Hello,

We sell bedroom furniture online, mostly to couples in small flats. We'd like you to design a white flat-pack chest of drawers for two people who share it and want to keep their clothes apart. We expect to sell about 20,000 a year. It is a cheap product, and cost matters more to us than refinement.

It has to stand under a window sill, so 950 mm is the most it can be in height. With the drawers shut it may come 480 mm out from the wall, and many of our customers have skirting boards up to 12 mm thick. We need at least 130 litres of drawer space, and 30 mm of clear height underneath for a vacuum nozzle. Every board must fit the carton we already stock, 1300 x 470 mm inside. Two people should be able to shift the empty chest, so please stay under 70 kg.

Each drawer should take 8 kg of clothes without its bottom sagging more than 4 mm. It should come out at least 230 mm and need no more than 20 N to open when full. People will put a television or lamps on top, up to 25 kg, and the drawers must still run freely.

Customers build it at home with a screwdriver and a hammer, and take it apart when they move. A drill is acceptable for the wall only. Before it is fixed to the wall it must stand with any one full drawer open. Once fixed, it must not come over with every drawer open and full and a 25 kg child hanging on a front.

The maker is a mid-sized furniture factory with timber and panel machining, veneering, upholstery, lacquering and light metalwork. Its suppliers cover castings, mouldings, extrusions, pressings, glass, textiles and standard fittings.

Regards,
Head of Bedroom Ranges

**Design reasoning**

**Fitting two people's clothes under a sill**

The carton settles the width. A 1200 mm top leaves 50 mm at each end of a 1300 mm carton for packing. Below the 950 mm sill, four rows at 200 mm, a 25 mm top and 37 mm of foot and pad come to 862 mm. A fifth row at that pitch would reach 1062 mm. Five rows at 170 mm would fit, but with the same clearance above each box they hold only 138 litres and need a quarter more runners.

I compare one column of wide drawers with two columns of four. In a single column the top spans 1170 mm. With 25 kg in the middle and MDF at 2,500 MPa it sags about 6 mm, onto the top drawer's front. A divider halves that span and gives each person four drawers. Each box is 528 x 332 mm inside, with 109 mm of wall above its bottom, so eight hold 153 litres.

The fronts cover the carcass edges, and there are no rails between drawers. They measure 597 x 197 mm, with 3 mm between rows and 5 mm between columns.

**Board**

The panels are MDF, painted white. Particleboard is cheaper, but its coarse cut edges each need a strip, while an MDF edge can be sealed and painted with the face.

One 25 mm stock for the top, uprights, bottom and drawer fronts would simplify buying, but it adds 17 kg to a chest that weighs about 60 kg in ordinary MDF, and the limit is 70 kg. So only the top is 25 mm. With 25 kg in the middle of a 577.5 mm bay, it sags 245 x 577.5³ / (48 x 2,500 x 521,000) = 0.75 mm. A 15 mm top would sag 3.5 mm and close the 3 mm gap over the fronts. The uprights, bottom and drawer fronts are 15 mm, and the drawer sides and backs 12 mm.

At this volume the boards are sawn, then routed and bored. That suits plain rectangles, few drill sizes and blind holes that leave some board behind them.

**A thin drawer bottom with help in the middle**

A 3 mm MDF sheet in grooves on four edges is cheap. As a simply supported plate, 0.09 x load per area x 332⁴ / (E x 3³) gives about 7 mm of sag under 8 kg. A 6 mm sheet would cure that, but takes 4.4 litres more board per chest. A 40 x 15 mm batten under each middle takes 1.6 litres. It splits the span into two of 244 mm, which brings the estimate to 2.4 mm, including the batten's own bending. A dowel holds it in front and a screw behind.

**Running, shutting and coming out again**

Wood sliding on wood at a friction of 0.35 would need nearly 40 N for an 11 kg drawer. Full-extension ball slides would run most easily, but they cost more and carry the load further forward. I buy 350 mm roller runners, rated at 25 kg a pair, with the stop tab placed to order for 235 mm of travel. At 260 mm a full drawer would need 25 N.

Their tracks fall at 4 degrees over the last 25 mm. The slope gives 7% of the drawer's weight against about 5% roller friction, so the drawer shuts itself. It drops 1.75 mm, inside the 3 mm row gap. The right runner steers and the left one floats, which takes up variation in box width.

The runners need 12.5 mm on each side. The 577.5 mm opening therefore takes a 552 mm box with 0.5 mm of play. The sides are 130 mm high, which leaves 40 mm under the top for tilting a drawer over its stop. I estimate that this takes 34 mm.

The handle is a 140 mm length of L-shaped aluminium extrusion, anodised, with two tapped M4 holes. Its lip leaves 17 mm for the fingers and hangs 5 mm below the leg.

**Joints for a screwdriver**

Glue can't be undone for a move, and screws through the outer faces would show. I use bought cams and bolts: ten in the carcass and four in each drawer. Beech dowels locate the carcass panels and carry shear. The bottom panel's cams face the floor, and two screws from below hold the divider.

A back in one sheet would be 815 mm high, and left and right halves would still be 600 mm wide. Neither fits a 470 mm carton. Two horizontal strips, each 1199 x 407 mm, do. Twenty nails hold each strip, and bought H profiles close the seam between the uprights.

**Feet and the wall**

The divider carries half of all the drawer loads, about 440 N. Left to the bottom panel alone over 1140 mm, that would sag it by some 50 mm, so a fifth foot stands under the divider. At 100,000 a year the feet are moulded in ABS and painted silver, with rubber pads die-cut from sheet.

With the drawers shut, 49.5 kg acts about 160 mm behind the front edge of the front pads, which gives 78 Nm against tipping. One full drawer takes away 3.2 x 9.81 x 0.235 = 7.4 Nm by moving and another 5.7 Nm through its clothes. That leaves about 65 Nm.

Eight full open drawers take 105 Nm, and a 25 kg child 0.275 m ahead of the pads adds 67 Nm. The wall must supply the missing 94 Nm. Two steel angles under the top have their wall screws 817 mm above the floor, so each takes 94 / 0.817 / 2 = 58 N. The bend sees 58 x 19 / 26.7 = 41 MPa, or 82 MPa if a child at one end loads one angle alone, well below the steel's 235 MPa yield. The 60 mm wall screw reaches 54 mm beyond the back, enough for 12 mm of skirting and a 40 mm plug.

**Building it at home**

1. Fit the feet and pads to the bottom panel. Screw the cabinet rails to the divider, then the divider to the bottom.
2. Add the sides with their rails and lock the lower cams.
3. Fit the brackets, bolts and dowels to the top, lower it on and lock its cams.
4. Join the back strips, square the carcass and nail them on.
5. Fix the chest to the wall.
6. Build each drawer from its front backwards, sliding the bottom in before the back. Add its rails and handle, and tilt it in over the front rollers.

**Check against the brief**

- Height: met, 862 mm.
- Distance from the wall: met, about 421 mm over the handles and the back's H profiles, or 433 mm with the skirting.
- Drawer space: met, 153 litres.
- Clear height underneath: met, 37 mm.
- Carton: met. The largest boards are 1200 x 400 and 1199 x 407 mm.
- Mass: met as drawn. The specified 49.5 kg needs a light MDF of about 600 kg/m³. Ordinary board at 750 kg/m³ makes it about 60 kg. The ballast, interlocks, stronger runners and stiffer drawer bottoms come on top and are still to be weighed.
- Bottom sag: 2.4 mm estimated against 4 mm when new, but not met for clothes that stay in. For creep, EN 1995-1-1 adds 2.25 times the first sag of MDF, which makes 7.8 mm. A thicker bottom or more battens must be worked out, then tested.
- Travel: met, 235 mm.
- Opening force: met by calculation for the runner as drawn. It starts at about 13 N. At full travel the rollers stand 87 mm apart and bear some 350 N. At a rivet friction of 0.2 that takes 350 x 0.2 x 5/21 = 17 N, and a little more in heavier board. With 260 mm of travel they would stand only 62 mm apart and bear some 530 N, which takes 530 x 0.2 x 5/21 = 25 N. The friction is a guess and a stronger runner may have thicker rivets, so the pull must be measured on that runner, with the interlock fitted and 8 kg in the drawer.
- Load on top: met by calculation when new, for 25 kg in the middle of a bay, where 0.75 mm of sag and 1.75 mm of drawer rise fit the 3 mm gap. Under a television that stays for years, creep brings the sag to about 2.4 mm and the gap is too small. It must be widened, or the top stiffened. That creep, and a load on the top's front edge, are to be tested.
- Home assembly: met, with a screwdriver and a hammer.
- Dismantling: not shown. The back's 40 nails must be drawn for a move, and those tools may tear the 3 mm sheet. Screws must replace the nails; they aren't in the model yet.
- Standing loose with one full drawer open: met by calculation, with about 65 Nm in hand.
- Fixed, with the child: the brackets hold by calculation; the plugs and the customer's wall are to be tested.
- Cost: not costed. The chest must be priced before release, with the interlocks, ballast, stronger runners and the other changes named here, and we need your target.

There are weak spots. Loose, the chest tips at about the sixth full open drawer, since it has no interlock or ballast. It would fail the unanchored tests of ASTM F2057-23, so the wall fixing is essential. Each column also needs an interlock that lets out one drawer at a time, and the carcass needs ballast at the back, to be worked out so that the loose chest passes those tests. Both add cost, and the ballast must stay within the 70 kg. A child on one full drawer puts about 36 kg on runners rated for 25 kg, so they may be damaged even though the chest stays up. A stronger runner must be chosen, and tested with 25 kg on the front of a full open drawer, which must not drop; it will cost more. The middle foot is set back, about 100 mm behind the shut drawers' centre of gravity. The carcass joints must keep the divider level, which needs a load test. The handle's 5 mm lip gives only a shallow hook for the fingers.

I haven't yet drawn the interlocks, the ballast, the stronger runners, the stiffer drawer bottoms, the wider gap or stiffer top, or the back's screws in the model that follows. All six hold up its release.

design.py (build123d, millimetres) builds the pieces and their assembly, and ends with product, the parts list, where each made piece names the folder of its shop programs. Its other words: bodies: what moves as one, the first standing still; joins: how the copies of a body hold; joints: a tree, each at 0 in the pose drawn; stops: copies that meet at the end of a range; order: each copy with the way it comes from, and how far; show: about six seconds of the product at work; carries: the load of its use; yearly: how many are made in a year; spec: the ratings, loads, sizes and flows of such a product.

FILE: design.py
"""Flat-pack dresser: eight drawers on roller runners in a carcass that is joined by cams and dowels."""
from math import radians, tan

from build123d import *


WIDTH = 1200
DEPTH = 400
TOP_T, BOARD = 25, 15
THIN = 3  # back and drawer bottoms
EASE = 1
ROWS, PITCH = 4, 200
SIDE_H, SIDE_D = ROWS * PITCH, DEPTH - BOARD - THIN
INNER = WIDTH / 2 - BOARD  # from the middle to a side's inner face
UPRIGHT_X = (-INNER - BOARD / 2, 0, INNER + BOARD / 2)
CAM_Y, DOWEL_Y = (70, SIDE_D - 70), (102, SIDE_D - 102)  # behind the front edges

# Back: two strips that fit the 470 wide carton, nailed on, with an H profile in their seam
BACK_W, BACK_H = WIDTH - 1, (SIDE_H + BOARD) / 2
SEAM, PROFILE_W = 1, 14  # wall and width of the H profile
REBATE = BOARD + 1  # takes the back into the top
NAIL_X, NAIL_ROWS = range(-525, 526, 150), (20, 60, 200, 340)  # along top and bottom; along the uprights, from the seam

# Anti-tip kit: two steel angles under the top are screwed through the back to the wall; loose, the chest tips with most drawers open
BRACKET_X = (-300, 300)
BRACKET_W, BRACKET_LEG, BRACKET_T = 40, 30, 2
BRACKET_HOLE_AT, BRACKET_SCREWS = 20, (-10, 10)  # from the corner; across the upper leg
WALL_HOLE, WALL_SCREW_L = 6.5, 60  # the screw also spans a skirting board of 12

# Feet
FOOT_W, FOOT_H, FOOT_R = 50, 35, 2.5
COLLAR_W, COLLAR_H = 52, 8
FOOT_WALL, HOLLOW_R, ROOT_R, DRAFT = 2.5, 1.5, 0.8, 1
WELL_D, WELL_WALL, WELL_FLOOR = 9, 2, 3  # screw wells
FOOT_SCREWS = [(0, -10), (0, 10)]
PAD_W, PAD_T, PAD_HOLE = 48, 2, 10
FOOT_X, FOOT_Y = 570, 28
CENTRE_FOOT_Y = 260  # under the divider, set back out of sight
FEET = [(x, y) for x in (-FOOT_X, FOOT_X) for y in (FOOT_Y, SIDE_D - FOOT_Y)] + [(0, CENTRE_FOOT_Y)]
BASE = FOOT_H + PAD_T  # underside of the carcass

# Self-closing roller runner 350, 25 kg a pair, drawn shut. The right one steers and the left one floats
RUNNER_L, TRAVEL, RUNNER_GAP = 350, 235, 12.5
RUNNER_H, RUNNER_D, RUNNER_T, RUNNER_UNDER, RUNNER_LIP = 24, 10, 1.2, 3, 3
RAMP_L, RAMP_SLOPE = 25, tan(radians(4))  # both tracks fall at the end, so that its weight shuts the drawer
DROP = RAMP_L * RAMP_SLOPE
ROLLER_D, ROLLER_W, ROLLER_IN, RIVET_D = 21, 5, 14, 5
FRONT_AXLE, FRONT_ROLLER_Z = (ROLLER_IN, 22.5), 4.2
REAR_AXLE, REAR_ROLLER_Z = (RUNNER_L - ROLLER_IN, RUNNER_T + ROLLER_D / 2 - DROP), 3
FLANGE_Y, FLANGE_Z = FRONT_AXLE[1] + ROLLER_D / 2 - DROP, 2.2  # underside and free edge of the drawer rail's upper flange
STOP_X, STOP_Y, STOP_Z, TAB_H = 28, (10, 31), 4.5, 6  # a tab on that flange meets a finger behind the front roller
RAIL_HOLES, SPARE_HOLES = (37, 165, 293), (53, 149, 325)  # 32 mm cabinet system; the spare set serves the divider's left face
DRAWER_RAIL_HOLES = (40, 175, 300)
DRAWER_RAIL_SEAT = RUNNER_T + 0.3  # top of a seated screw head above the board

# Drawers
FRONT_W, FRONT_H, CENTRE_GAP = 597, PITCH - 3, 5
BOX_L, BOX_H, BOX_T = RUNNER_L, 130, 12
BOX_UP = 30  # box above the front's lower edge
OPENING, BOX_PLAY = INNER - BOARD / 2, 0.5  # the runners take a box 2 wider or narrower than this
BOX_W = OPENING - 2 * RUNNER_GAP - BOX_PLAY
BOX_IN = BOX_W - 2 * BOX_T
BOX_X = (OPENING + BOARD) / 2  # middle of a column's opening
FRONT_SHIFT = (FRONT_W + CENTRE_GAP) / 2 - BOX_X  # a front's middle lies further out than its box's
BOX_BACK = BOX_L - 18  # inner face of the drawer back
BOX_JOINT_Z = (40, 104)  # cams in front, screws behind
GROOVE_Z, GROOVE_W, GROOVE_D, GROOVE_PLAY = 18, 3.5, 6, 0.5
GROOVE_MID, GROOVE_L = GROOVE_Z + GROOVE_W / 2, BOX_IN + 2 * GROOVE_D
BOTTOM_W, BOTTOM_L = GROOVE_L - 2 * GROOVE_PLAY, BOX_BACK + 2 * (GROOVE_D - GROOVE_PLAY)
BATTEN_W, BATTEN_Z = 40, GROOVE_Z - BOARD / 2  # carries the bottom's middle

# Handle: an L section with two M4 holes at the standard 128 mm centres
HANDLE_L, HANDLE_H, HANDLE_OUT = 140, 11, 20
HANDLE_LEG, HANDLE_LIP, HANDLE_COVE, HANDLE_R = 6, 3, 3, 0.5
HANDLE_X = (-64, 64)
HANDLE_Z = FRONT_H / 2 - BOX_UP
M4_THREAD, M4_CORE = (4, 12), (3.3, 14.5)

# Holes for the fittings, as diameter and depth
CAM_D, CAM_BACK = 15, 34  # cam fitting 15 with bolt 34
CAM_H = {BOARD: 12, BOX_T: 9.5}
CAM_BORE = {thickness: (CAM_D, height + 0.2) for thickness, height in CAM_H.items()}
CROSS_BORE, BOLT_HOLE = (8, CAM_BACK), (5, 12)  # the cross bore runs on under the cam, and clears the bolt's head
DOWEL_D, DOWEL_L = 8, 30
DOWEL_FACE, DOWEL_EDGE = (DOWEL_D - 0.2, 10), (DOWEL_D, 22)  # a dowel is tapped tight into the face, and is a push fit in the edge
SYSTEM_HOLE = (5, 12)  # Euro screws 6.3 x 13
FOOT_PILOT, RAIL_PILOT = (2.5, 12), (2.5, 14)  # wood screws 3.5
PANEL_PILOT, BRACKET_PILOT = (2.8, 30), (2.8, 19)  # wood screws 4
HANDLE_HOLE = (5, BOARD)
CLEAR_D, SINK_D = 4.5, 8  # clearance and countersink for screws 4
WASHER_T = 1  # ISO 7093 M4 and M5, under the handle and wall screws

# Hole patterns. A panel is drawn with its drilled face on z = 0; hand is 1 on the left and -1 on the right.
TOP_BOLTS = [(x, y) for x in UPRIGHT_X for y in CAM_Y]
TOP_DOWELS = [(x, y) for x in UPRIGHT_X for y in DOWEL_Y]
BOTTOM_CAMS = [(s * (INNER - CAM_BACK), y) for s in (-1, 1) for y in CAM_Y]
FOOT_PILOTS = [(x + u, y + v) for x, y in FEET for u, v in FOOT_SCREWS]
FRONT_BOLTS = [(s * (BOX_W - BOX_T) / 2, z) for s in (-1, 1) for z in BOX_JOINT_Z]
BRACKET_PILOTS = [(x + u, SIDE_D - BRACKET_HOLE_AT) for x in BRACKET_X for u in BRACKET_SCREWS]
BACK_HOLES = [(x, BACK_H - BOARD - BRACKET_HOLE_AT) for x in BRACKET_X]  # in both strips, so that either goes on top
BACK_NAILS = [(x, BACK_H - BOARD / 2) for x in NAIL_X] + [(x, y) for x in UPRIGHT_X for y in NAIL_ROWS]
DOWN = (Align.CENTER, Align.CENTER, Align.MAX)
UP = (Align.CENTER, Align.CENTER, Align.MIN)


def row(depths, height, hand=1):
    return [(hand * d, height) for d in depths]


def rail_holes(depths, hand=1):
    return [p for k in range(ROWS) for p in row(depths, k * PITCH + BOX_UP - RUNNER_UNDER + RUNNER_H / 2, hand)]


def handle_holes(hand):
    return [(hand * FRONT_SHIFT + x, HANDLE_Z) for x in HANDLE_X]


def board(x, y, thickness):
    """A rectangular panel between the limits x and y."""
    with Locations((sum(x) / 2, sum(y) / 2)):
        Box(abs(x[1] - x[0]), y[1] - y[0], thickness, align=DOWN)


def bore(points, size, z=0, out=(0, 0, 1)):
    """Holes whose mouths lie at the height z and face the way out."""
    with Locations(*[Plane((*p, z), z_dir=out) for p in points]):
        Cylinder(size[0] / 2, size[1], align=DOWN, mode=Mode.SUBTRACT)


def countersink(points, thickness, z=0, out=(0, 0, 1), hole=CLEAR_D, sink=SINK_D):
    with Locations(*[Plane((*p, z), z_dir=out) for p in points]):
        CounterSinkHole(hole / 2, sink / 2, thickness, counter_sink_angle=90)


def groove(middle, length):
    """The groove for a drawer bottom; length runs between the centres of its round ends."""
    with Locations((middle, GROOVE_MID)):
        Box(length, GROOVE_W, GROOVE_D, align=DOWN, mode=Mode.SUBTRACT)
    bore([(middle + s * length / 2, GROOVE_MID) for s in (-1, 1)], (GROOVE_W, GROOVE_D))


def upright_holes(hand):
    """What sides and divider share: the joint with the top."""
    bore(row(CAM_Y, SIDE_H - CAM_BACK, hand), CAM_BORE[BOARD])
    bore(row(CAM_Y, SIDE_H, hand), CROSS_BORE, -BOARD / 2, (0, 1, 0))
    bore(row(DOWEL_Y, SIDE_H, hand), DOWEL_EDGE, -BOARD / 2, (0, 1, 0))


def make_top():
    with BuildPart() as top:
        board((-WIDTH / 2, WIDTH / 2), (-BOARD, DEPTH - BOARD), TOP_T)
        fillet(top.edges().group_by(Axis.Z)[0], EASE)
        with Locations((0, SIDE_D + THIN / 2)):
            Box(WIDTH, THIN, REBATE, align=DOWN, mode=Mode.SUBTRACT)
        bore(TOP_BOLTS, BOLT_HOLE)
        bore(TOP_DOWELS, DOWEL_FACE)
        bore(BRACKET_PILOTS, BRACKET_PILOT)
    return top.part


def make_side(hand):
    with BuildPart() as side:
        board((0, hand * SIDE_D), (0, SIDE_H), BOARD)
        upright_holes(hand)
        bore(row(CAM_Y, BOARD / 2, hand), BOLT_HOLE)
        bore(row(DOWEL_Y, BOARD / 2, hand), DOWEL_FACE)
        bore(rail_holes(RAIL_HOLES, hand), SYSTEM_HOLE)
    return side.part


def make_divider():
    with BuildPart() as divider:
        board((0, SIDE_D), (BOARD, SIDE_H), BOARD)
        upright_holes(1)
        bore(row(CAM_Y, BOARD), PANEL_PILOT, -BOARD / 2, (0, -1, 0))
        bore(row(DOWEL_Y, BOARD), DOWEL_EDGE, -BOARD / 2, (0, -1, 0))
        bore(rail_holes(RAIL_HOLES), SYSTEM_HOLE)
        bore(rail_holes(SPARE_HOLES), SYSTEM_HOLE, -BOARD, (0, 0, -1))
    return divider.part


def make_bottom_panel():
    with BuildPart() as panel:
        board((-INNER, INNER), (0, SIDE_D), BOARD)
        bore(BOTTOM_CAMS, CAM_BORE[BOARD])
        for s in (-1, 1):
            bore([(s * INNER, y) for y in CAM_Y], CROSS_BORE, -BOARD / 2, (s, 0, 0))
            bore([(s * INNER, y) for y in DOWEL_Y], DOWEL_EDGE, -BOARD / 2, (s, 0, 0))
        bore(FOOT_PILOTS, FOOT_PILOT)
        countersink([(0, y) for y in CAM_Y], BOARD)
        bore([(0, y) for y in DOWEL_Y], DOWEL_FACE, -BOARD, (0, 0, -1))
    return panel.part


def make_back_half():
    with BuildPart() as back:
        board((-BACK_W / 2, BACK_W / 2), (SEAM / 2, BACK_H), THIN)
        bore(BACK_HOLES, (WALL_HOLE, THIN))
    return back.part


def make_foot():
    with BuildPart() as foot:
        for width, level, depth in ((COLLAR_W, 0, COLLAR_H), (FOOT_W, COLLAR_H, FOOT_H - COLLAR_H)):  # collar, block
            with BuildSketch(Plane.XY.offset(-level)):
                RectangleRounded(width, width, FOOT_R)
            extrude(amount=-depth, taper=DRAFT)
        fillet(foot.edges().group_by(Axis.Z)[0], 0.5)
        for width, depth in ((COLLAR_W, COLLAR_H - FOOT_WALL / 2), (FOOT_W, FOOT_H - FOOT_WALL)):  # hollow from above
            with BuildSketch():
                RectangleRounded(width - 2 * FOOT_WALL, width - 2 * FOOT_WALL, HOLLOW_R)
            extrude(amount=-depth, taper=DRAFT, mode=Mode.SUBTRACT)
        with BuildSketch():  # screw wells, open below
            with Locations(*FOOT_SCREWS):
                Circle(WELL_D / 2 + WELL_WALL)
        extrude(amount=FOOT_WALL - FOOT_H, taper=-DRAFT)
        with BuildSketch(Plane.XY.offset(-WELL_FLOOR)):
            with Locations(*FOOT_SCREWS):
                Circle(WELL_D / 2)
        extrude(amount=-FOOT_H, taper=-DRAFT, mode=Mode.SUBTRACT)
        floor, shoulder, *ledges = foot.faces().filter_by(Plane.XY).sort_by(Axis.Z)[1:6]
        fillet([*floor.edges(), *shoulder.inner_wires()[0].edges(), *[e for f in ledges for e in f.outer_wire().edges()]], ROOT_R)
        with Locations(*[Plane((*p, -WELL_FLOOR), z_dir=(0, 0, -1)) for p in FOOT_SCREWS]):  # for wood screws 3.5
            CounterSinkHole(2, 3.5, WELL_FLOOR, counter_sink_angle=90)
    return foot.part


def make_foot_pad():
    with BuildPart() as pad:
        with BuildSketch():
            RectangleRounded(PAD_W, PAD_W, FOOT_R)
            with Locations(*FOOT_SCREWS):  # for the screwdriver
                Circle(PAD_HOLE / 2, mode=Mode.SUBTRACT)
        extrude(amount=PAD_T)
    return pad.part


def make_drawer_front(hand):
    with BuildPart() as front:
        board([hand * FRONT_SHIFT + s * FRONT_W / 2 for s in (-1, 1)], (-BOX_UP, FRONT_H - BOX_UP), BOARD)
        fillet(front.edges().group_by(Axis.Z)[0], EASE)
        groove(0, GROOVE_L)
        bore(FRONT_BOLTS, BOLT_HOLE)
        bore([(0, BATTEN_Z)], DOWEL_FACE)
        bore(handle_holes(hand), HANDLE_HOLE)
    return front.part


def make_drawer_side(hand):
    with BuildPart() as side:
        board((0, hand * BOX_L), (0, BOX_H), BOX_T)
        groove(hand * BOX_L / 2, BOX_L)
        bore([(hand * CAM_BACK, z) for z in BOX_JOINT_Z], CAM_BORE[BOX_T])
        bore([(0, z) for z in BOX_JOINT_Z], CROSS_BORE, -BOX_T / 2, (-hand, 0, 0))
        countersink([(hand * (BOX_BACK + BOX_T / 2), z) for z in BOX_JOINT_Z], BOX_T, -BOX_T, (0, 0, -1))
        bore(row(DRAWER_RAIL_HOLES, 0, hand), RAIL_PILOT, -BOX_T / 2, (0, -1, 0))
    return side.part


def make_drawer_back():
    with BuildPart() as back:
        board((-BOX_IN / 2, BOX_IN / 2), (0, BOX_H), BOX_T)
        groove(0, BOX_IN)
        for s in (-1, 1):
            bore([(s * BOX_IN / 2, z) for z in BOX_JOINT_Z], PANEL_PILOT, -BOX_T / 2, (s, 0, 0))
        countersink([(0, BATTEN_Z)], BOX_T, -BOX_T, (0, 0, -1))
    return back.part


def make_drawer_bottom():
    with BuildPart() as bottom:
        Box(BOTTOM_W, BOTTOM_L, THIN, align=DOWN)
    return bottom.part


def make_batten():
    with BuildPart() as batten:
        board((-BATTEN_W / 2, BATTEN_W / 2), (0, BOX_BACK), BOARD)
        bore([(0, 0)], DOWEL_EDGE, -BOARD / 2, (0, -1, 0))
        bore([(0, BOX_BACK)], PANEL_PILOT, -BOARD / 2, (0, 1, 0))
    return batten.part


def make_handle():
    top, lip = HANDLE_LEG / 2, HANDLE_LIP - HANDLE_OUT
    with BuildPart() as handle:
        with BuildSketch(Plane.YZ) as section:
            Polygon((0, top), (-HANDLE_OUT, top), (-HANDLE_OUT, top - HANDLE_H), (lip, top - HANDLE_H), (lip, -top), (0, -top), align=None)
            corners = section.vertices().sort_by_distance((lip, -top, 0))
            fillet(corners[1:], HANDLE_R)
            fillet(section.vertices().sort_by_distance((lip, -top, 0))[0], HANDLE_COVE)
        extrude(amount=HANDLE_L / 2, both=True)
        for size in (M4_CORE, M4_THREAD):
            bore(row(HANDLE_X, 0), size, 0, (0, 1, 0))
    return handle.part


# Bought parts


def slab(outline, hand, z0, z1, mode=Mode.ADD):
    """A side view of a rail, extruded from z0 to z1."""
    extrude(Face(Wire.make_polygon([(hand * x, y, z0) for x, y in outline])), z1 - z0, (0, 0, 1), mode=mode)


def span(x0, x1, y0, y1):
    return [(x0, y0), (x1, y0), (x1, y1), (x0, y1)]


def make_cabinet_rail(hand):
    track = [(0, 0), (REAR_AXLE[0] - RAMP_L, 0), (RUNNER_L, -(RAMP_L + ROLLER_IN) * RAMP_SLOPE)]

    def channel(inset):
        return [(x, y + inset) for x, y in track] + [(x, y + RUNNER_H - inset) for x, y in reversed(track)]

    with BuildPart() as rail:
        slab(channel(0), hand, 0, RUNNER_D)
        slab(channel(RUNNER_T), hand, RUNNER_T, RUNNER_D - RUNNER_T, Mode.SUBTRACT)
        slab(channel(RUNNER_LIP if hand < 0 else RUNNER_T), hand, RUNNER_T, RUNNER_D, Mode.SUBTRACT)  # lips on the steering side
        slab(span(0, STOP_X + ROLLER_D + 4, RUNNER_H / 2, RUNNER_H), hand, RUNNER_T, RUNNER_D, Mode.SUBTRACT)  # the rear roller lifts out here
        slab(span(0, STOP_X, RUNNER_H, STOP_Y[1]), hand, 0, RUNNER_T)  # ear for the front roller
        slab(span(STOP_X - RUNNER_T, STOP_X, *STOP_Y), hand, 0, RUNNER_D)  # finger, bent from the ear
        slab(span(0, STOP_X, FLANGE_Y - RUNNER_LIP - 1, STOP_Y[1]), hand, RUNNER_T, STOP_Z, Mode.SUBTRACT)  # clears the drawer rail's lip
        countersink(row(RAIL_HOLES + SPARE_HOLES, RUNNER_H / 2, hand), RUNNER_T, RUNNER_T, hole=6.5, sink=8)  # for Euro screws
        with Locations((hand * FRONT_AXLE[0], FRONT_AXLE[1])):  # shouldered rivet
            Cylinder(RIVET_D / 2, RUNNER_D, align=UP)
            Cylinder(RIVET_D / 2 + 1, FRONT_ROLLER_Z - 0.1, align=UP)
            with Locations((0, 0, RUNNER_D)):
                Cylinder(RIVET_D / 2 + 2, 0.7, align=DOWN)
    return rail.part


def make_drawer_rail(hand):
    low, web, knee = RUNNER_UNDER - RUNNER_T, RUNNER_GAP - RUNNER_T, ROLLER_IN + RAMP_L

    def below(y):
        return [(0, low), (RUNNER_L, low), (RUNNER_L, y), (knee, y), (0, y + knee * RAMP_SLOPE)]

    with BuildPart() as rail:
        slab(below(FLANGE_Y + RUNNER_T), hand, FLANGE_Z, RUNNER_GAP)
        slab(below(FLANGE_Y), hand, FLANGE_Z + RUNNER_T, web, Mode.SUBTRACT)  # leaves the flange that runs on the front roller
        slab(below(FLANGE_Y - RUNNER_LIP if hand < 0 else FLANGE_Y), hand, FLANGE_Z, web, Mode.SUBTRACT)  # a lip on the steering side
        slab(span(STOP_X + TRAVEL, STOP_X + TRAVEL + RUNNER_T, FLANGE_Y - TAB_H, FLANGE_Y), hand, STOP_Z, web)  # tab
        slab(span(0, RUNNER_L, low, RUNNER_UNDER), hand, web, RUNNER_GAP + BOX_T)  # under the drawer's side
        countersink(row(DRAWER_RAIL_HOLES, low, hand), RUNNER_T, RUNNER_GAP + BOX_T / 2, (0, -1, 0), hole=4.2, sink=6.4)
        with Locations((hand * REAR_AXLE[0], REAR_AXLE[1], RUNNER_GAP)):  # shouldered rivet
            Cylinder(RIVET_D / 2, RUNNER_GAP - FLANGE_Z, align=DOWN)
            Cylinder(RIVET_D / 2 + 1, RUNNER_GAP - REAR_ROLLER_Z - ROLLER_W - 0.1, align=DOWN)
            with Locations((0, 0, FLANGE_Z - RUNNER_GAP)):
                Cylinder(RIVET_D / 2 + 2, 0.7, align=UP)
    return rail.part


def make_roller(hand, axle, start):
    with BuildPart() as roller:
        with BuildSketch(Plane((hand * axle[0], axle[1], start))):
            Circle(ROLLER_D / 2 - 0.02)
            Circle(RIVET_D / 2 + 0.1, mode=Mode.SUBTRACT)
        extrude(amount=ROLLER_W)
    return roller.part


def make_cam(thickness):
    height, axis = CAM_H[thickness], thickness / 2
    with BuildPart() as cam:
        Cylinder(CAM_D / 2, height, align=DOWN)
        bore([(1.1, 0)], (10, height), 3.8 - axis)  # eccentric track: it draws the bolt's head in by 2.2 in half a turn
        with BuildSketch(Plane.XZ):
            with Locations((CAM_D * 0.45, -axis)):
                Rectangle(CAM_D / 2, 4.6)
        revolve(axis=Axis.Z, revolution_arc=240, mode=Mode.SUBTRACT)  # slot for the bolt's neck
        with Locations((CAM_D / 2, 0, 3.8 - axis)):  # mouth for the head
            Box(CAM_D, 7.4, height, align=DOWN, mode=Mode.SUBTRACT)
        for angle in (0, 90):  # for the screwdriver
            Box(7.5, 1.3, 1.6, rotation=(0, 0, angle), align=DOWN, mode=Mode.SUBTRACT)
    return cam.part


def make_cam_bolt():
    with BuildPart() as bolt:
        with BuildSketch(Plane.XZ):  # thread, collar, shank, neck, and the head with a plain cone under it
            Polygon((0, -11), (2, -11), (3.1, -9), (3.1, 0), (3.75, 0), (3.75, 1.5), (3, 1.5), (3, 24.8), (2, 25.8),
                    (2, 29.8), (3.4, 31.2), (3.4, 31.8), (2.8, 32.4), (0, 32.4), align=None)
        revolve(axis=Axis.Z)
        with Locations((0, 0, 32.4)):
            for angle in (0, 90):
                Box(4, 1, 1.8, rotation=(0, 0, angle), align=DOWN, mode=Mode.SUBTRACT)
    return bolt.part


def make_dowel():
    with BuildPart() as dowel:
        Cylinder(DOWEL_D / 2, DOWEL_L)
        chamfer(dowel.edges().filter_by(GeomType.CIRCLE), 1)
        with PolarLocations(DOWEL_D / 2, 16, 360 / 32):  # flutes
            Cylinder(0.4, DOWEL_L, mode=Mode.SUBTRACT)
    return dowel.part


def make_wood_screw(d, length):
    with BuildPart() as screw:
        with BuildSketch(Plane.XZ):
            Polygon((0, -length), (d / 2, 1.2 * d - length), (d / 2, -d / 2), (d, 0), (0, 0), align=None)
        revolve(axis=Axis.Z)
        for angle in (0, 90):
            Box(d, d / 5, d / 3, rotation=(0, 0, angle), align=DOWN, mode=Mode.SUBTRACT)
    return screw.part

def make_pan_screw(d, length, head_d, head_h):
    with BuildPart() as screw:
        Cylinder(head_d / 2, head_h, align=UP)
        fillet(screw.edges().sort_by(Axis.Z)[-1], head_h / 2)
        Cylinder(d / 2, length, align=DOWN)
        chamfer(screw.edges().sort_by(Axis.Z)[0], 0.5)
        with Locations((0, 0, head_h)):
            for angle in (0, 90):
                Box(d, d / 5, head_h / 2, rotation=(0, 0, angle), align=DOWN, mode=Mode.SUBTRACT)
    return screw.part

def make_euro_screw():
    with BuildPart() as screw:
        with BuildSketch(Plane.XZ):
            Polygon((0, -13), (2.4, -13), (3.15, -12), (3.15, -0.85), (4, 0), (0, 0), align=None)
        revolve(axis=Axis.Z)
        for angle in (0, 90):
            Box(4.5, 1, 2.5, rotation=(0, 0, angle), align=DOWN, mode=Mode.SUBTRACT)
    return screw.part


def make_nail():
    with BuildPart() as nail:
        with BuildSketch(Plane.XZ):
            Polygon((0, -24.4), (0.7, -22.2), (0.7, 0), (1.6, 0.2), (1.6, 0.6), (0, 0.6), align=None)
        revolve(axis=Axis.Z)
    return nail.part


def make_washer(d, hole):
    with BuildPart() as washer:
        Cylinder(d / 2, WASHER_T, align=UP)
        fillet(washer.edges().sort_by(Axis.Z)[-1], 0.2)
        Hole(hole / 2)
    return washer.part


def make_back_profile():
    with BuildPart() as profile:
        Box(OPENING - 1, PROFILE_W, THIN + 2 * SEAM)
        with Locations(*[(0, s * (PROFILE_W + SEAM) / 2) for s in (-1, 1)]):
            Box(OPENING, PROFILE_W, THIN, mode=Mode.SUBTRACT)
    return profile.part


def make_wall_bracket():
    with BuildPart() as bracket:
        with BuildSketch(Plane.YZ):
            for inset, mode in ((0, Mode.ADD), (BRACKET_T, Mode.SUBTRACT)):
                with Locations((-inset, -inset)):
                    RectangleRounded(2 * BRACKET_LEG, 2 * BRACKET_LEG, 2 * BRACKET_T - inset, align=Align.MAX, mode=mode)
            Rectangle(BRACKET_LEG, BRACKET_LEG, align=Align.MAX, mode=Mode.INTERSECT)
        extrude(amount=BRACKET_W / 2, both=True)
        countersink(row(BRACKET_SCREWS, -BRACKET_HOLE_AT), BRACKET_T, -BRACKET_T, (0, 0, -1))
        bore([(0, 0)], (WALL_HOLE, BRACKET_T), -BRACKET_HOLE_AT, (0, 1, 0))
    return bracket.part


def make_wall_plug():
    with BuildPart() as plug:
        with BuildSketch(Plane.XZ):  # collar and sleeve, without its slits and barbs
            Polygon((1.75, 0), (5.5, 0), (5.5, -1), (4, -1), (4, -37), (3, -40), (1.75, -40), align=None)
        revolve(axis=Axis.Z)
    return plug.part


# Places. y = 0 is the front edge of the uprights.


def place(origin, z_dir, x_dir=None):
    return Plane(origin, x_dir=x_dir, z_dir=z_dir).location


def wall(x, z, hand):
    """An upright face that looks right (hand 1) or left (hand -1)."""
    return place((x, 0, z), (hand, 0, 0), (0, hand, 0))


def carcass_joints(depths):
    """Six under the top, then four at the bottom; z runs into the panel with the cam, x to the cam's face."""
    return ([place((x, y, BASE + SIDE_H), (0, 0, -1), (-1 if x > 0 else 1, 0, 0)) for x in UPRIGHT_X for y in depths]
            + [place((s * INNER, y, BASE + BOARD / 2), (-s, 0, 0), (0, 0, -1)) for s in (-1, 1) for y in depths])


def locked(joint, thickness):
    """A cam at its joint, with its mouth turned half a turn away from the bolt."""
    return joint * place((thickness / 2, 0, CAM_BACK), (1, 0, 0), (0, 0, 1))


LEFT, RIGHT, FORE, AFT, ABOVE, BELOW = (-1, 0, 0), (1, 0, 0), (0, -1, 0), (0, 1, 0), (0, 0, 1), (0, 0, -1)
HANDS = {1: "Left", -1: "Right"}
COLUMNS = {hand: [Pos(-hand * BOX_X, 0, BASE + k * PITCH + BOX_UP) for k in range(ROWS)] for hand in HANDS}
DRAWERS = COLUMNS[1] + COLUMNS[-1]
CABINET_RAILS = {hand: [d * wall(-hand * OPENING / 2, -RUNNER_UNDER, hand) for d in DRAWERS] for hand in HANDS}
DRAWER_RAILS = {hand: [r * Pos(0, 0, BOX_PLAY / 2) for r in CABINET_RAILS[hand]] for hand in HANDS}
HANDLES = [d * Pos(-hand * FRONT_SHIFT, -BOARD, HANDLE_Z) for hand in HANDS for d in COLUMNS[hand]]
HANDLE_FIXINGS = [p * place((x, BOARD, 0), AFT) for p in HANDLES for x in HANDLE_X]
BOX_JOINTS = [d * place((x, 0, z), AFT, LEFT if x > 0 else RIGHT) for d in DRAWERS for x, z in FRONT_BOLTS]
BOX_CAMS = [locked(j, BOX_T) for j in BOX_JOINTS]
CARCASS_CAMS = [locked(j, BOARD) for j in carcass_joints(CAM_Y)]
DOWEL_SEAT = Pos(0, 0, (DOWEL_EDGE[1] - DOWEL_FACE[1]) / 2)
BACKS = [place((0, SIDE_D + THIN, BASE + BACK_H), AFT, x_dir) for x_dir in (LEFT, RIGHT)]
BRACKETS = [Pos(x, SIDE_D, BASE + SIDE_H) for x in BRACKET_X]
WALL_FIXINGS = [p * place((0, -BRACKET_T, -BRACKET_HOLE_AT), FORE) for p in BRACKETS]
BOX_SCREWS = [place((s * BOX_W / 2, BOX_BACK + BOX_T / 2, z), (s, 0, 0)) for s in (-1, 1) for z in BOX_JOINT_Z] + [place((0, BOX_BACK + BOX_T, BATTEN_Z), AFT)]
RAIL_SCREWS = [r * Pos(hand * x, RUNNER_H / 2, RUNNER_T) for hand in HANDS for k, r in enumerate(CABINET_RAILS[hand])
               for x in (SPARE_HOLES if hand < 0 and k < ROWS else RAIL_HOLES)]
DRAWER_RAIL_SCREWS = [place((s * (BOX_W - BOX_T) / 2, y, -DRAWER_RAIL_SEAT), BELOW) for s in (-1, 1) for y in DRAWER_RAIL_HOLES]

if __name__ == "__main__":
    front, box_side = ({hand: make(hand) for hand in HANDS} for make in (make_drawer_front, make_drawer_side))
    cabinet_rail, drawer_rail = ({hand: make(hand) for hand in HANDS} for make in (make_cabinet_rail, make_drawer_rail))
    back, foot, pad, handle = make_back_half(), make_foot(), make_foot_pad(), make_handle()
    box_back, box_bottom, batten = make_drawer_back(), make_drawer_bottom(), make_batten()
    front_roller, rear_roller = ({hand: make_roller(hand, *size) for hand in HANDS} for size in ((FRONT_AXLE, FRONT_ROLLER_Z), (REAR_AXLE, REAR_ROLLER_Z)))
    carcass_cam, box_cam, bolt, dowel = make_cam(BOARD), make_cam(BOX_T), make_cam_bolt(), make_dowel()
    rail_screw, small_screw, panel_screw = make_euro_screw(), make_wood_screw(3.5, 14), make_wood_screw(4, 40)
    handle_screw, washer, nail, profile = make_pan_screw(4, 25, 8, 3.1), make_washer(12, 4.3), make_nail(), make_back_profile()
    bracket, bracket_screw, plug = make_wall_bracket(), make_wood_screw(4, 20), make_wall_plug()
    wall_screw, wall_washer = make_pan_screw(4.8, WALL_SCREW_L, 9.1, 4), make_washer(15, 5.3)
    assembly = Compound(children=[
        place((0, 0, BASE + SIDE_H), BELOW, LEFT) * make_top(),  # Top-1
        wall(-INNER, BASE, 1) * make_side(1),  # Left side-1
        wall(INNER, BASE, -1) * make_side(-1),  # Right side-1
        wall(BOARD / 2, BASE, 1) * make_divider(),  # Divider-1
        place((0, 0, BASE), BELOW, LEFT) * make_bottom_panel(),  # Bottom panel-1
        *[p * back for p in BACKS],  # Back half
        *[Pos(x, y, BASE) * foot for x, y in FEET],  # Foot
        *[Pos(x, y, 0) * pad for x, y in FEET],  # Foot pad
        *[d * place((0, 0, 0), AFT, LEFT) * front[1] for d in COLUMNS[1]],  # Left drawer front
        *[d * place((0, 0, 0), AFT, LEFT) * front[-1] for d in COLUMNS[-1]],  # Right drawer front
        *[d * wall(-BOX_IN / 2, 0, 1) * box_side[1] for d in DRAWERS],  # Left drawer side
        *[d * wall(BOX_IN / 2, 0, -1) * box_side[-1] for d in DRAWERS],  # Right drawer side
        *[d * place((0, BOX_BACK, 0), FORE, RIGHT) * box_back for d in DRAWERS],  # Drawer back
        *[d * Pos(0, BOX_BACK / 2, GROOVE_Z + THIN) * box_bottom for d in DRAWERS],  # Drawer bottom
        *[d * Pos(0, 0, GROOVE_Z) * batten for d in DRAWERS],  # Batten
        *[p * handle for p in HANDLES],  # Handle
        *[p * cabinet_rail[1] for p in CABINET_RAILS[1]],  # Left cabinet rail
        *[p * cabinet_rail[-1] for p in CABINET_RAILS[-1]],  # Right cabinet rail
        *[p * drawer_rail[1] for p in DRAWER_RAILS[1]],  # Left drawer rail
        *[p * drawer_rail[-1] for p in DRAWER_RAILS[-1]],  # Right drawer rail
        *[p * front_roller[1] for p in CABINET_RAILS[1]],  # Left front roller
        *[p * front_roller[-1] for p in CABINET_RAILS[-1]],  # Right front roller
        *[p * rear_roller[1] for p in DRAWER_RAILS[1]],  # Left rear roller
        *[p * rear_roller[-1] for p in DRAWER_RAILS[-1]],  # Right rear roller
        *[p * carcass_cam for p in CARCASS_CAMS],  # Carcass cam
        *[p * bolt for p in carcass_joints(CAM_Y)],  # Carcass bolt
        *[p * box_cam for p in BOX_CAMS],  # Drawer cam
        *[p * bolt for p in BOX_JOINTS],  # Drawer bolt
        *[p * DOWEL_SEAT * dowel for p in carcass_joints(DOWEL_Y) + [Pos(0, y, BASE + BOARD) for y in DOWEL_Y]],  # Carcass dowel
        *[d * place((0, 0, BATTEN_Z), AFT) * DOWEL_SEAT * dowel for d in DRAWERS],  # Batten dowel
        *[place((0, y, BASE), BELOW) * panel_screw for y in CAM_Y],  # Divider screw
        *[d * p * panel_screw for d in DRAWERS for p in BOX_SCREWS],  # Drawer screw
        *[p * rail_screw for p in RAIL_SCREWS],  # Cabinet rail screw
        *[d * p * small_screw for d in DRAWERS for p in DRAWER_RAIL_SCREWS],  # Drawer rail screw
        *[place((x, y, BASE - WELL_FLOOR), BELOW) * small_screw for x, y in FOOT_PILOTS],  # Foot screw
        *[p * washer for p in HANDLE_FIXINGS],  # Handle washer
        *[p * Pos(0, 0, WASHER_T) * handle_screw for p in HANDLE_FIXINGS],  # Handle screw
        *[BACKS[0] * Pos(hand * BOX_X, 0, -THIN / 2) * profile for hand in HANDS],  # Back profile
        *[p * Pos(x, y) * nail for p in BACKS for x, y in BACK_NAILS],  # Back nail
        *[p * bracket for p in BRACKETS],  # Wall bracket
        *[place((x, y, BASE + SIDE_H - BRACKET_T), BELOW) * bracket_screw for x, y in BRACKET_PILOTS],  # Bracket screw
        *[p * wall_washer for p in WALL_FIXINGS],  # Wall washer
        *[p * Pos(0, 0, WASHER_T) * wall_screw for p in WALL_FIXINGS],  # Wall screw
        *[p * Pos(0, 0, -BRACKET_T - THIN) * plug for p in WALL_FIXINGS],  # Wall plug
    ])


def copies(name, count=1, lot=0):
    """The names of one lot of so many copies."""
    return [f"{name}-{lot * count + k + 1}" for k in range(count)]


def put(names, way, travel=50):
    return {"put": names, "from": way, "travel": travel}


def facing(location):
    return tuple(location.z_axis.direction)


def lock(name, places, numbers):
    """Each cam goes into its bore with the mouth to the bolt, and is turned home."""
    return [put([f"{name}-{k + 1}"], facing(places[k]), 20)
            | {"turn": {"at": tuple(places[k].position), "axis": facing(places[k]), "angle": 180}} for k in numbers]


def rail_steps(hand, column):
    """Four cabinet rails go onto one face of an upright."""
    side, way = HANDS[hand], (hand, 0, 0)
    rails = [put([f"{side} cabinet rail-{n}", f"{side} front roller-{n}"], way) for n in range(column * ROWS + 1, (column + 1) * ROWS + 1)]
    return rails + [put(copies("Cabinet rail screw", 3 * ROWS, column + 1 - hand), way)]


def drawer_steps(k):
    n = k + 1
    return [
        put([FRONTS[k]], FORE),
        put(copies("Drawer bolt", 4, k) + [f"Batten dowel-{n}"], AFT),
        put([f"Left drawer side-{n}", f"Right drawer side-{n}", f"Batten-{n}"], AFT),
        *lock("Drawer cam", BOX_CAMS, range(4 * k, 4 * n)),
        put([f"Drawer bottom-{n}"], AFT, BOX_L + 20),
        put([f"Drawer back-{n}"], AFT),
        *[put(copies("Drawer screw", 5, k)[i:i + 2], way) for i, way in ((0, LEFT), (2, RIGHT), (4, AFT))],
        *[put([f"{side} drawer rail-{n}", f"{side} rear roller-{n}"], BELOW) for side in HANDS.values()],
        put(copies("Drawer rail screw", 6, k), BELOW),
        put([f"Handle-{n}"], FORE),
        put(copies("Handle washer", 2, k), AFT),
        put(copies("Handle screw", 2, k), AFT),
    ]


def made(folder, material="MDF", finish="white paint"):
    return {"folder": folder, "material": material, "finish": finish}


def bought(name, material, finish, grams):
    return {"bought": name, "material": material, "finish": finish, "grams": grams}


COUNT = range(len(DRAWERS))
FRONTS = copies("Left drawer front", ROWS) + copies("Right drawer front", ROWS)
ROLLERS = [(f"{HANDS[hand]} {end} roller", k, rails[hand][k] * Pos(hand * axle[0], axle[1])) for hand in HANDS for k in COUNT
           for end, rails, axle in (("front", CABINET_RAILS, FRONT_AXLE), ("rear", DRAWER_RAILS, REAR_AXLE))]
RUNNER_PARTS = [("cabinet rail", "mild steel S235", "white coated", 140), ("drawer rail", "mild steel S235", "white coated", 180),
                ("front roller", "PA6", "grey plastic", 2), ("rear roller", "PA6", "grey plastic", 2)]
CAM_BOLT = bought("cam connector bolt 34, wood thread, 5 mm hole, for 15 mm cam", "zinc steel", "zinc steel", 8.7) | {
    "threads": [{"male": True, "d": 6.2, "pitch": -2.2, "from": [0, 0, 0], "to": [0, 0, -11]}]}
DOWEL = bought("wood dowel 8 x 30, beech, fluted", "beech", "beech", 1)
EURO_SCREW = bought("Euro system screw 6.3 x 13, countersunk head 8, for 5 mm holes", "zinc steel", "zinc steel", 2.5) | {
    "threads": [{"male": True, "d": 6.3, "pitch": -1.8, "from": [0, 0, -0.85], "to": [0, 0, -13]}]}

product = {
    "name": "Eight-drawer dresser",
    "yearly": 20000,
    "pieces": {
        **{name: made(name.lower().replace(" ", "_")) for name in (
            "Top", "Left side", "Right side", "Divider", "Bottom panel", "Back half", "Left drawer front", "Right drawer front",
            "Left drawer side", "Right drawer side", "Drawer back", "Drawer bottom", "Batten")},
        "Handle": made("handle", "aluminium 6063-T6", "anodised aluminium"),
        "Foot": made("foot", "ABS", "silver paint"),
        "Foot pad": made("foot_pad", "rubber", "black rubber"),
        **{f"{side} {part}": bought(f"self-closing roller runner 350 with tab stop, {side.lower()}, opens 235, 25 kg a pair", *data)
           for side in HANDS.values() for part, *data in RUNNER_PARTS},
        "Carcass cam": bought("cabinet cam fitting 15 x 12, board 15, for bolt 24 or 34, zinc", "zinc", "zinc", 7.4),
        "Drawer cam": bought("cabinet cam fitting 15 x 9.5, board 12, for bolt 24 or 34, zinc", "zinc", "zinc", 5.5),
        "Carcass bolt": CAM_BOLT,
        "Drawer bolt": CAM_BOLT,
        "Carcass dowel": DOWEL,
        "Batten dowel": DOWEL,
        "Divider screw": {"bought": "WOOD 4x40"},
        "Drawer screw": {"bought": "WOOD 4x40"},
        "Cabinet rail screw": EURO_SCREW,
        "Drawer rail screw": {"bought": "WOOD 3.5x14"},
        "Foot screw": {"bought": "WOOD 3.5x14"},
        "Handle screw": {"bought": "ISO7045 M4x25"},
        "Handle washer": bought("large or penny washer ISO7093 M4, 12 x 1, zinc steel", "mild steel", "zinc steel", 0.77),
        "Back profile": bought("H joining profile for 3 mm back panels, 14 wide, cut to length", "PVC", "white plastic", 25),
        "Back nail": bought("nail 1.4 x 25, flat head 3.2, steel", "mild steel wire", "bright steel", 0.309),
        "Wall bracket": bought("angle bracket 30 x 30 x 40 x 2, zinc steel", "mild steel S235", "zinc steel", 34),
        "Bracket screw": {"bought": "WOOD 4x20"},
        "Wall washer": bought("large or penny washer ISO7093 M5, 15 x 1, zinc steel", "mild steel", "zinc steel", 1.21),
        "Wall screw": {"bought": "TAPPING 4.8x60"},
        "Wall plug": bought("nylon wall plug 8 x 40 with collar, for screws 4.5 to 6", "PA6", "grey plastic", 1.5),
    },
    "bodies": {
        "carcass": ["Bottom panel-1"],
        **{f"drawer {k + 1}": [name for step in drawer_steps(k) for name in step["put"] if "roller" not in name] for k in COUNT},
        **{f"{name} {k + 1}": [f"{name}-{k + 1}"] for name, k, _ in ROLLERS},
    },
    "joins": [  # each cam also squeezes its bolt's head, and friction keeps it locked; it is drawn just touching
        *[[foot, pad, "glue"] for foot, pad in zip(copies("Foot", 5), copies("Foot pad", 5))],  # self-adhesive
        *[[dowel, panel, "press"] for dowel, panel in zip(copies("Carcass dowel", 12), 6 * ["Top-1"] + 2 * ["Left side-1"] + 2 * ["Right side-1"] + 2 * ["Bottom panel-1"])],
        *[[dowel, front, "press"] for dowel, front in zip(copies("Batten dowel", 8), FRONTS)],
    ],
    "joints": [
        *[{"name": f"drawer {k + 1}", "type": "slide", "on": "carcass", "moves": f"drawer {k + 1}", "at": tuple(DRAWERS[k].position),
           "axis": (0, -1, DROP / TRAVEL), "range": [0, TRAVEL]} for k in COUNT],  # straight from shut to open; the whole rise is really on the ramps
        *[{"name": f"{name} {k + 1}", "type": "hinge", "on": "carcass" if "front" in name else f"drawer {k + 1}", "moves": f"{name} {k + 1}",
           "at": tuple(p.position), "axis": RIGHT} for name, k, p in ROLLERS],  # the rails turn the rollers as the drawer moves
    ],
    "stops": [{"joint": f"drawer {k + 1}", "at": at, "between": pair} for k in COUNT
              for at, pair in ((0, [FRONTS[k], "Divider-1"]), (TRAVEL, [f"Left drawer rail-{k + 1}", f"Left cabinet rail-{k + 1}"]))],
    "order": [
        put(["Bottom panel-1"], ABOVE),
        put(copies("Foot", 5), BELOW),
        put(copies("Foot pad", 5), BELOW),
        put(copies("Foot screw", 10), BELOW),
        put(copies("Carcass dowel", 2, 5), ABOVE),
        {"group": "divider", "steps": [put(["Divider-1"], ABOVE), *rail_steps(-1, 0), *rail_steps(1, 1)]},
        put(["@divider"], ABOVE),
        put(copies("Divider screw", 2), BELOW),
        {"group": "left side", "steps": [put(["Left side-1"], LEFT), *rail_steps(1, 0), put(copies("Carcass bolt", 2, 3) + copies("Carcass dowel", 2, 3), RIGHT)]},
        put(["@left side"], LEFT),
        {"group": "right side", "steps": [put(["Right side-1"], RIGHT), *rail_steps(-1, 1), put(copies("Carcass bolt", 2, 4) + copies("Carcass dowel", 2, 4), LEFT)]},
        put(["@right side"], RIGHT),
        *lock("Carcass cam", CARCASS_CAMS, range(6, 10)),
        {"group": "top", "steps": [put(["Top-1"], ABOVE), put(copies("Carcass bolt", 6) + copies("Carcass dowel", 6), BELOW),
                                   put(copies("Wall bracket", 2), BELOW), put(copies("Bracket screw", 4), BELOW)]},
        put(["@top"], ABOVE),
        *lock("Carcass cam", CARCASS_CAMS, range(6)),
        {"group": "back", "steps": [put(["Back half-2"], AFT), put(copies("Back profile", 2), ABOVE), put(["Back half-1"], ABOVE)]},
        put(["@back"], AFT),
        put(copies("Back nail", 2 * len(BACK_NAILS)), AFT),
        put(copies("Wall plug", 2), AFT),
        put(copies("Wall washer", 2), FORE),
        put(copies("Wall screw", 2), FORE, WALL_SCREW_L + 20),
        *[step for k in COUNT for step in (  # a drawer is tilted in over the front rollers; here it goes in, down and home
            {"group": f"drawer {k + 1}", "steps": drawer_steps(k)},
            {"put": [f"@drawer {k + 1}"], "path": [[0, -295, 0], [0, 0, 35], [0, -80, 0]]})],
    ],
    "show": [
        {"move": {"drawer 4": TRAVEL}, "seconds": 1.2},
        {"move": {"drawer 4": 0, "drawer 7": TRAVEL}, "seconds": 1.2},
        {"move": {"drawer 7": 0, "drawer 2": TRAVEL}, "seconds": 1.2},
        {"move": {"drawer 2": 0, "drawer 5": TRAVEL}, "seconds": 1.2},
        {"move": {"drawer 5": 0}, "seconds": 1.2},
    ],
    "carries": [{"on": ["Top-1"], "newtons": 300}, {"on": copies("Drawer bottom", 8), "newtons": 8 * 100}],
    "spec": {"size": [WIDTH, HANDLE_OUT + DEPTH + WALL_SCREW_L - WASHER_T - BRACKET_T - THIN, BASE + SIDE_H + TOP_T],  # over handles and wall screws
             "grams": 49500},
}
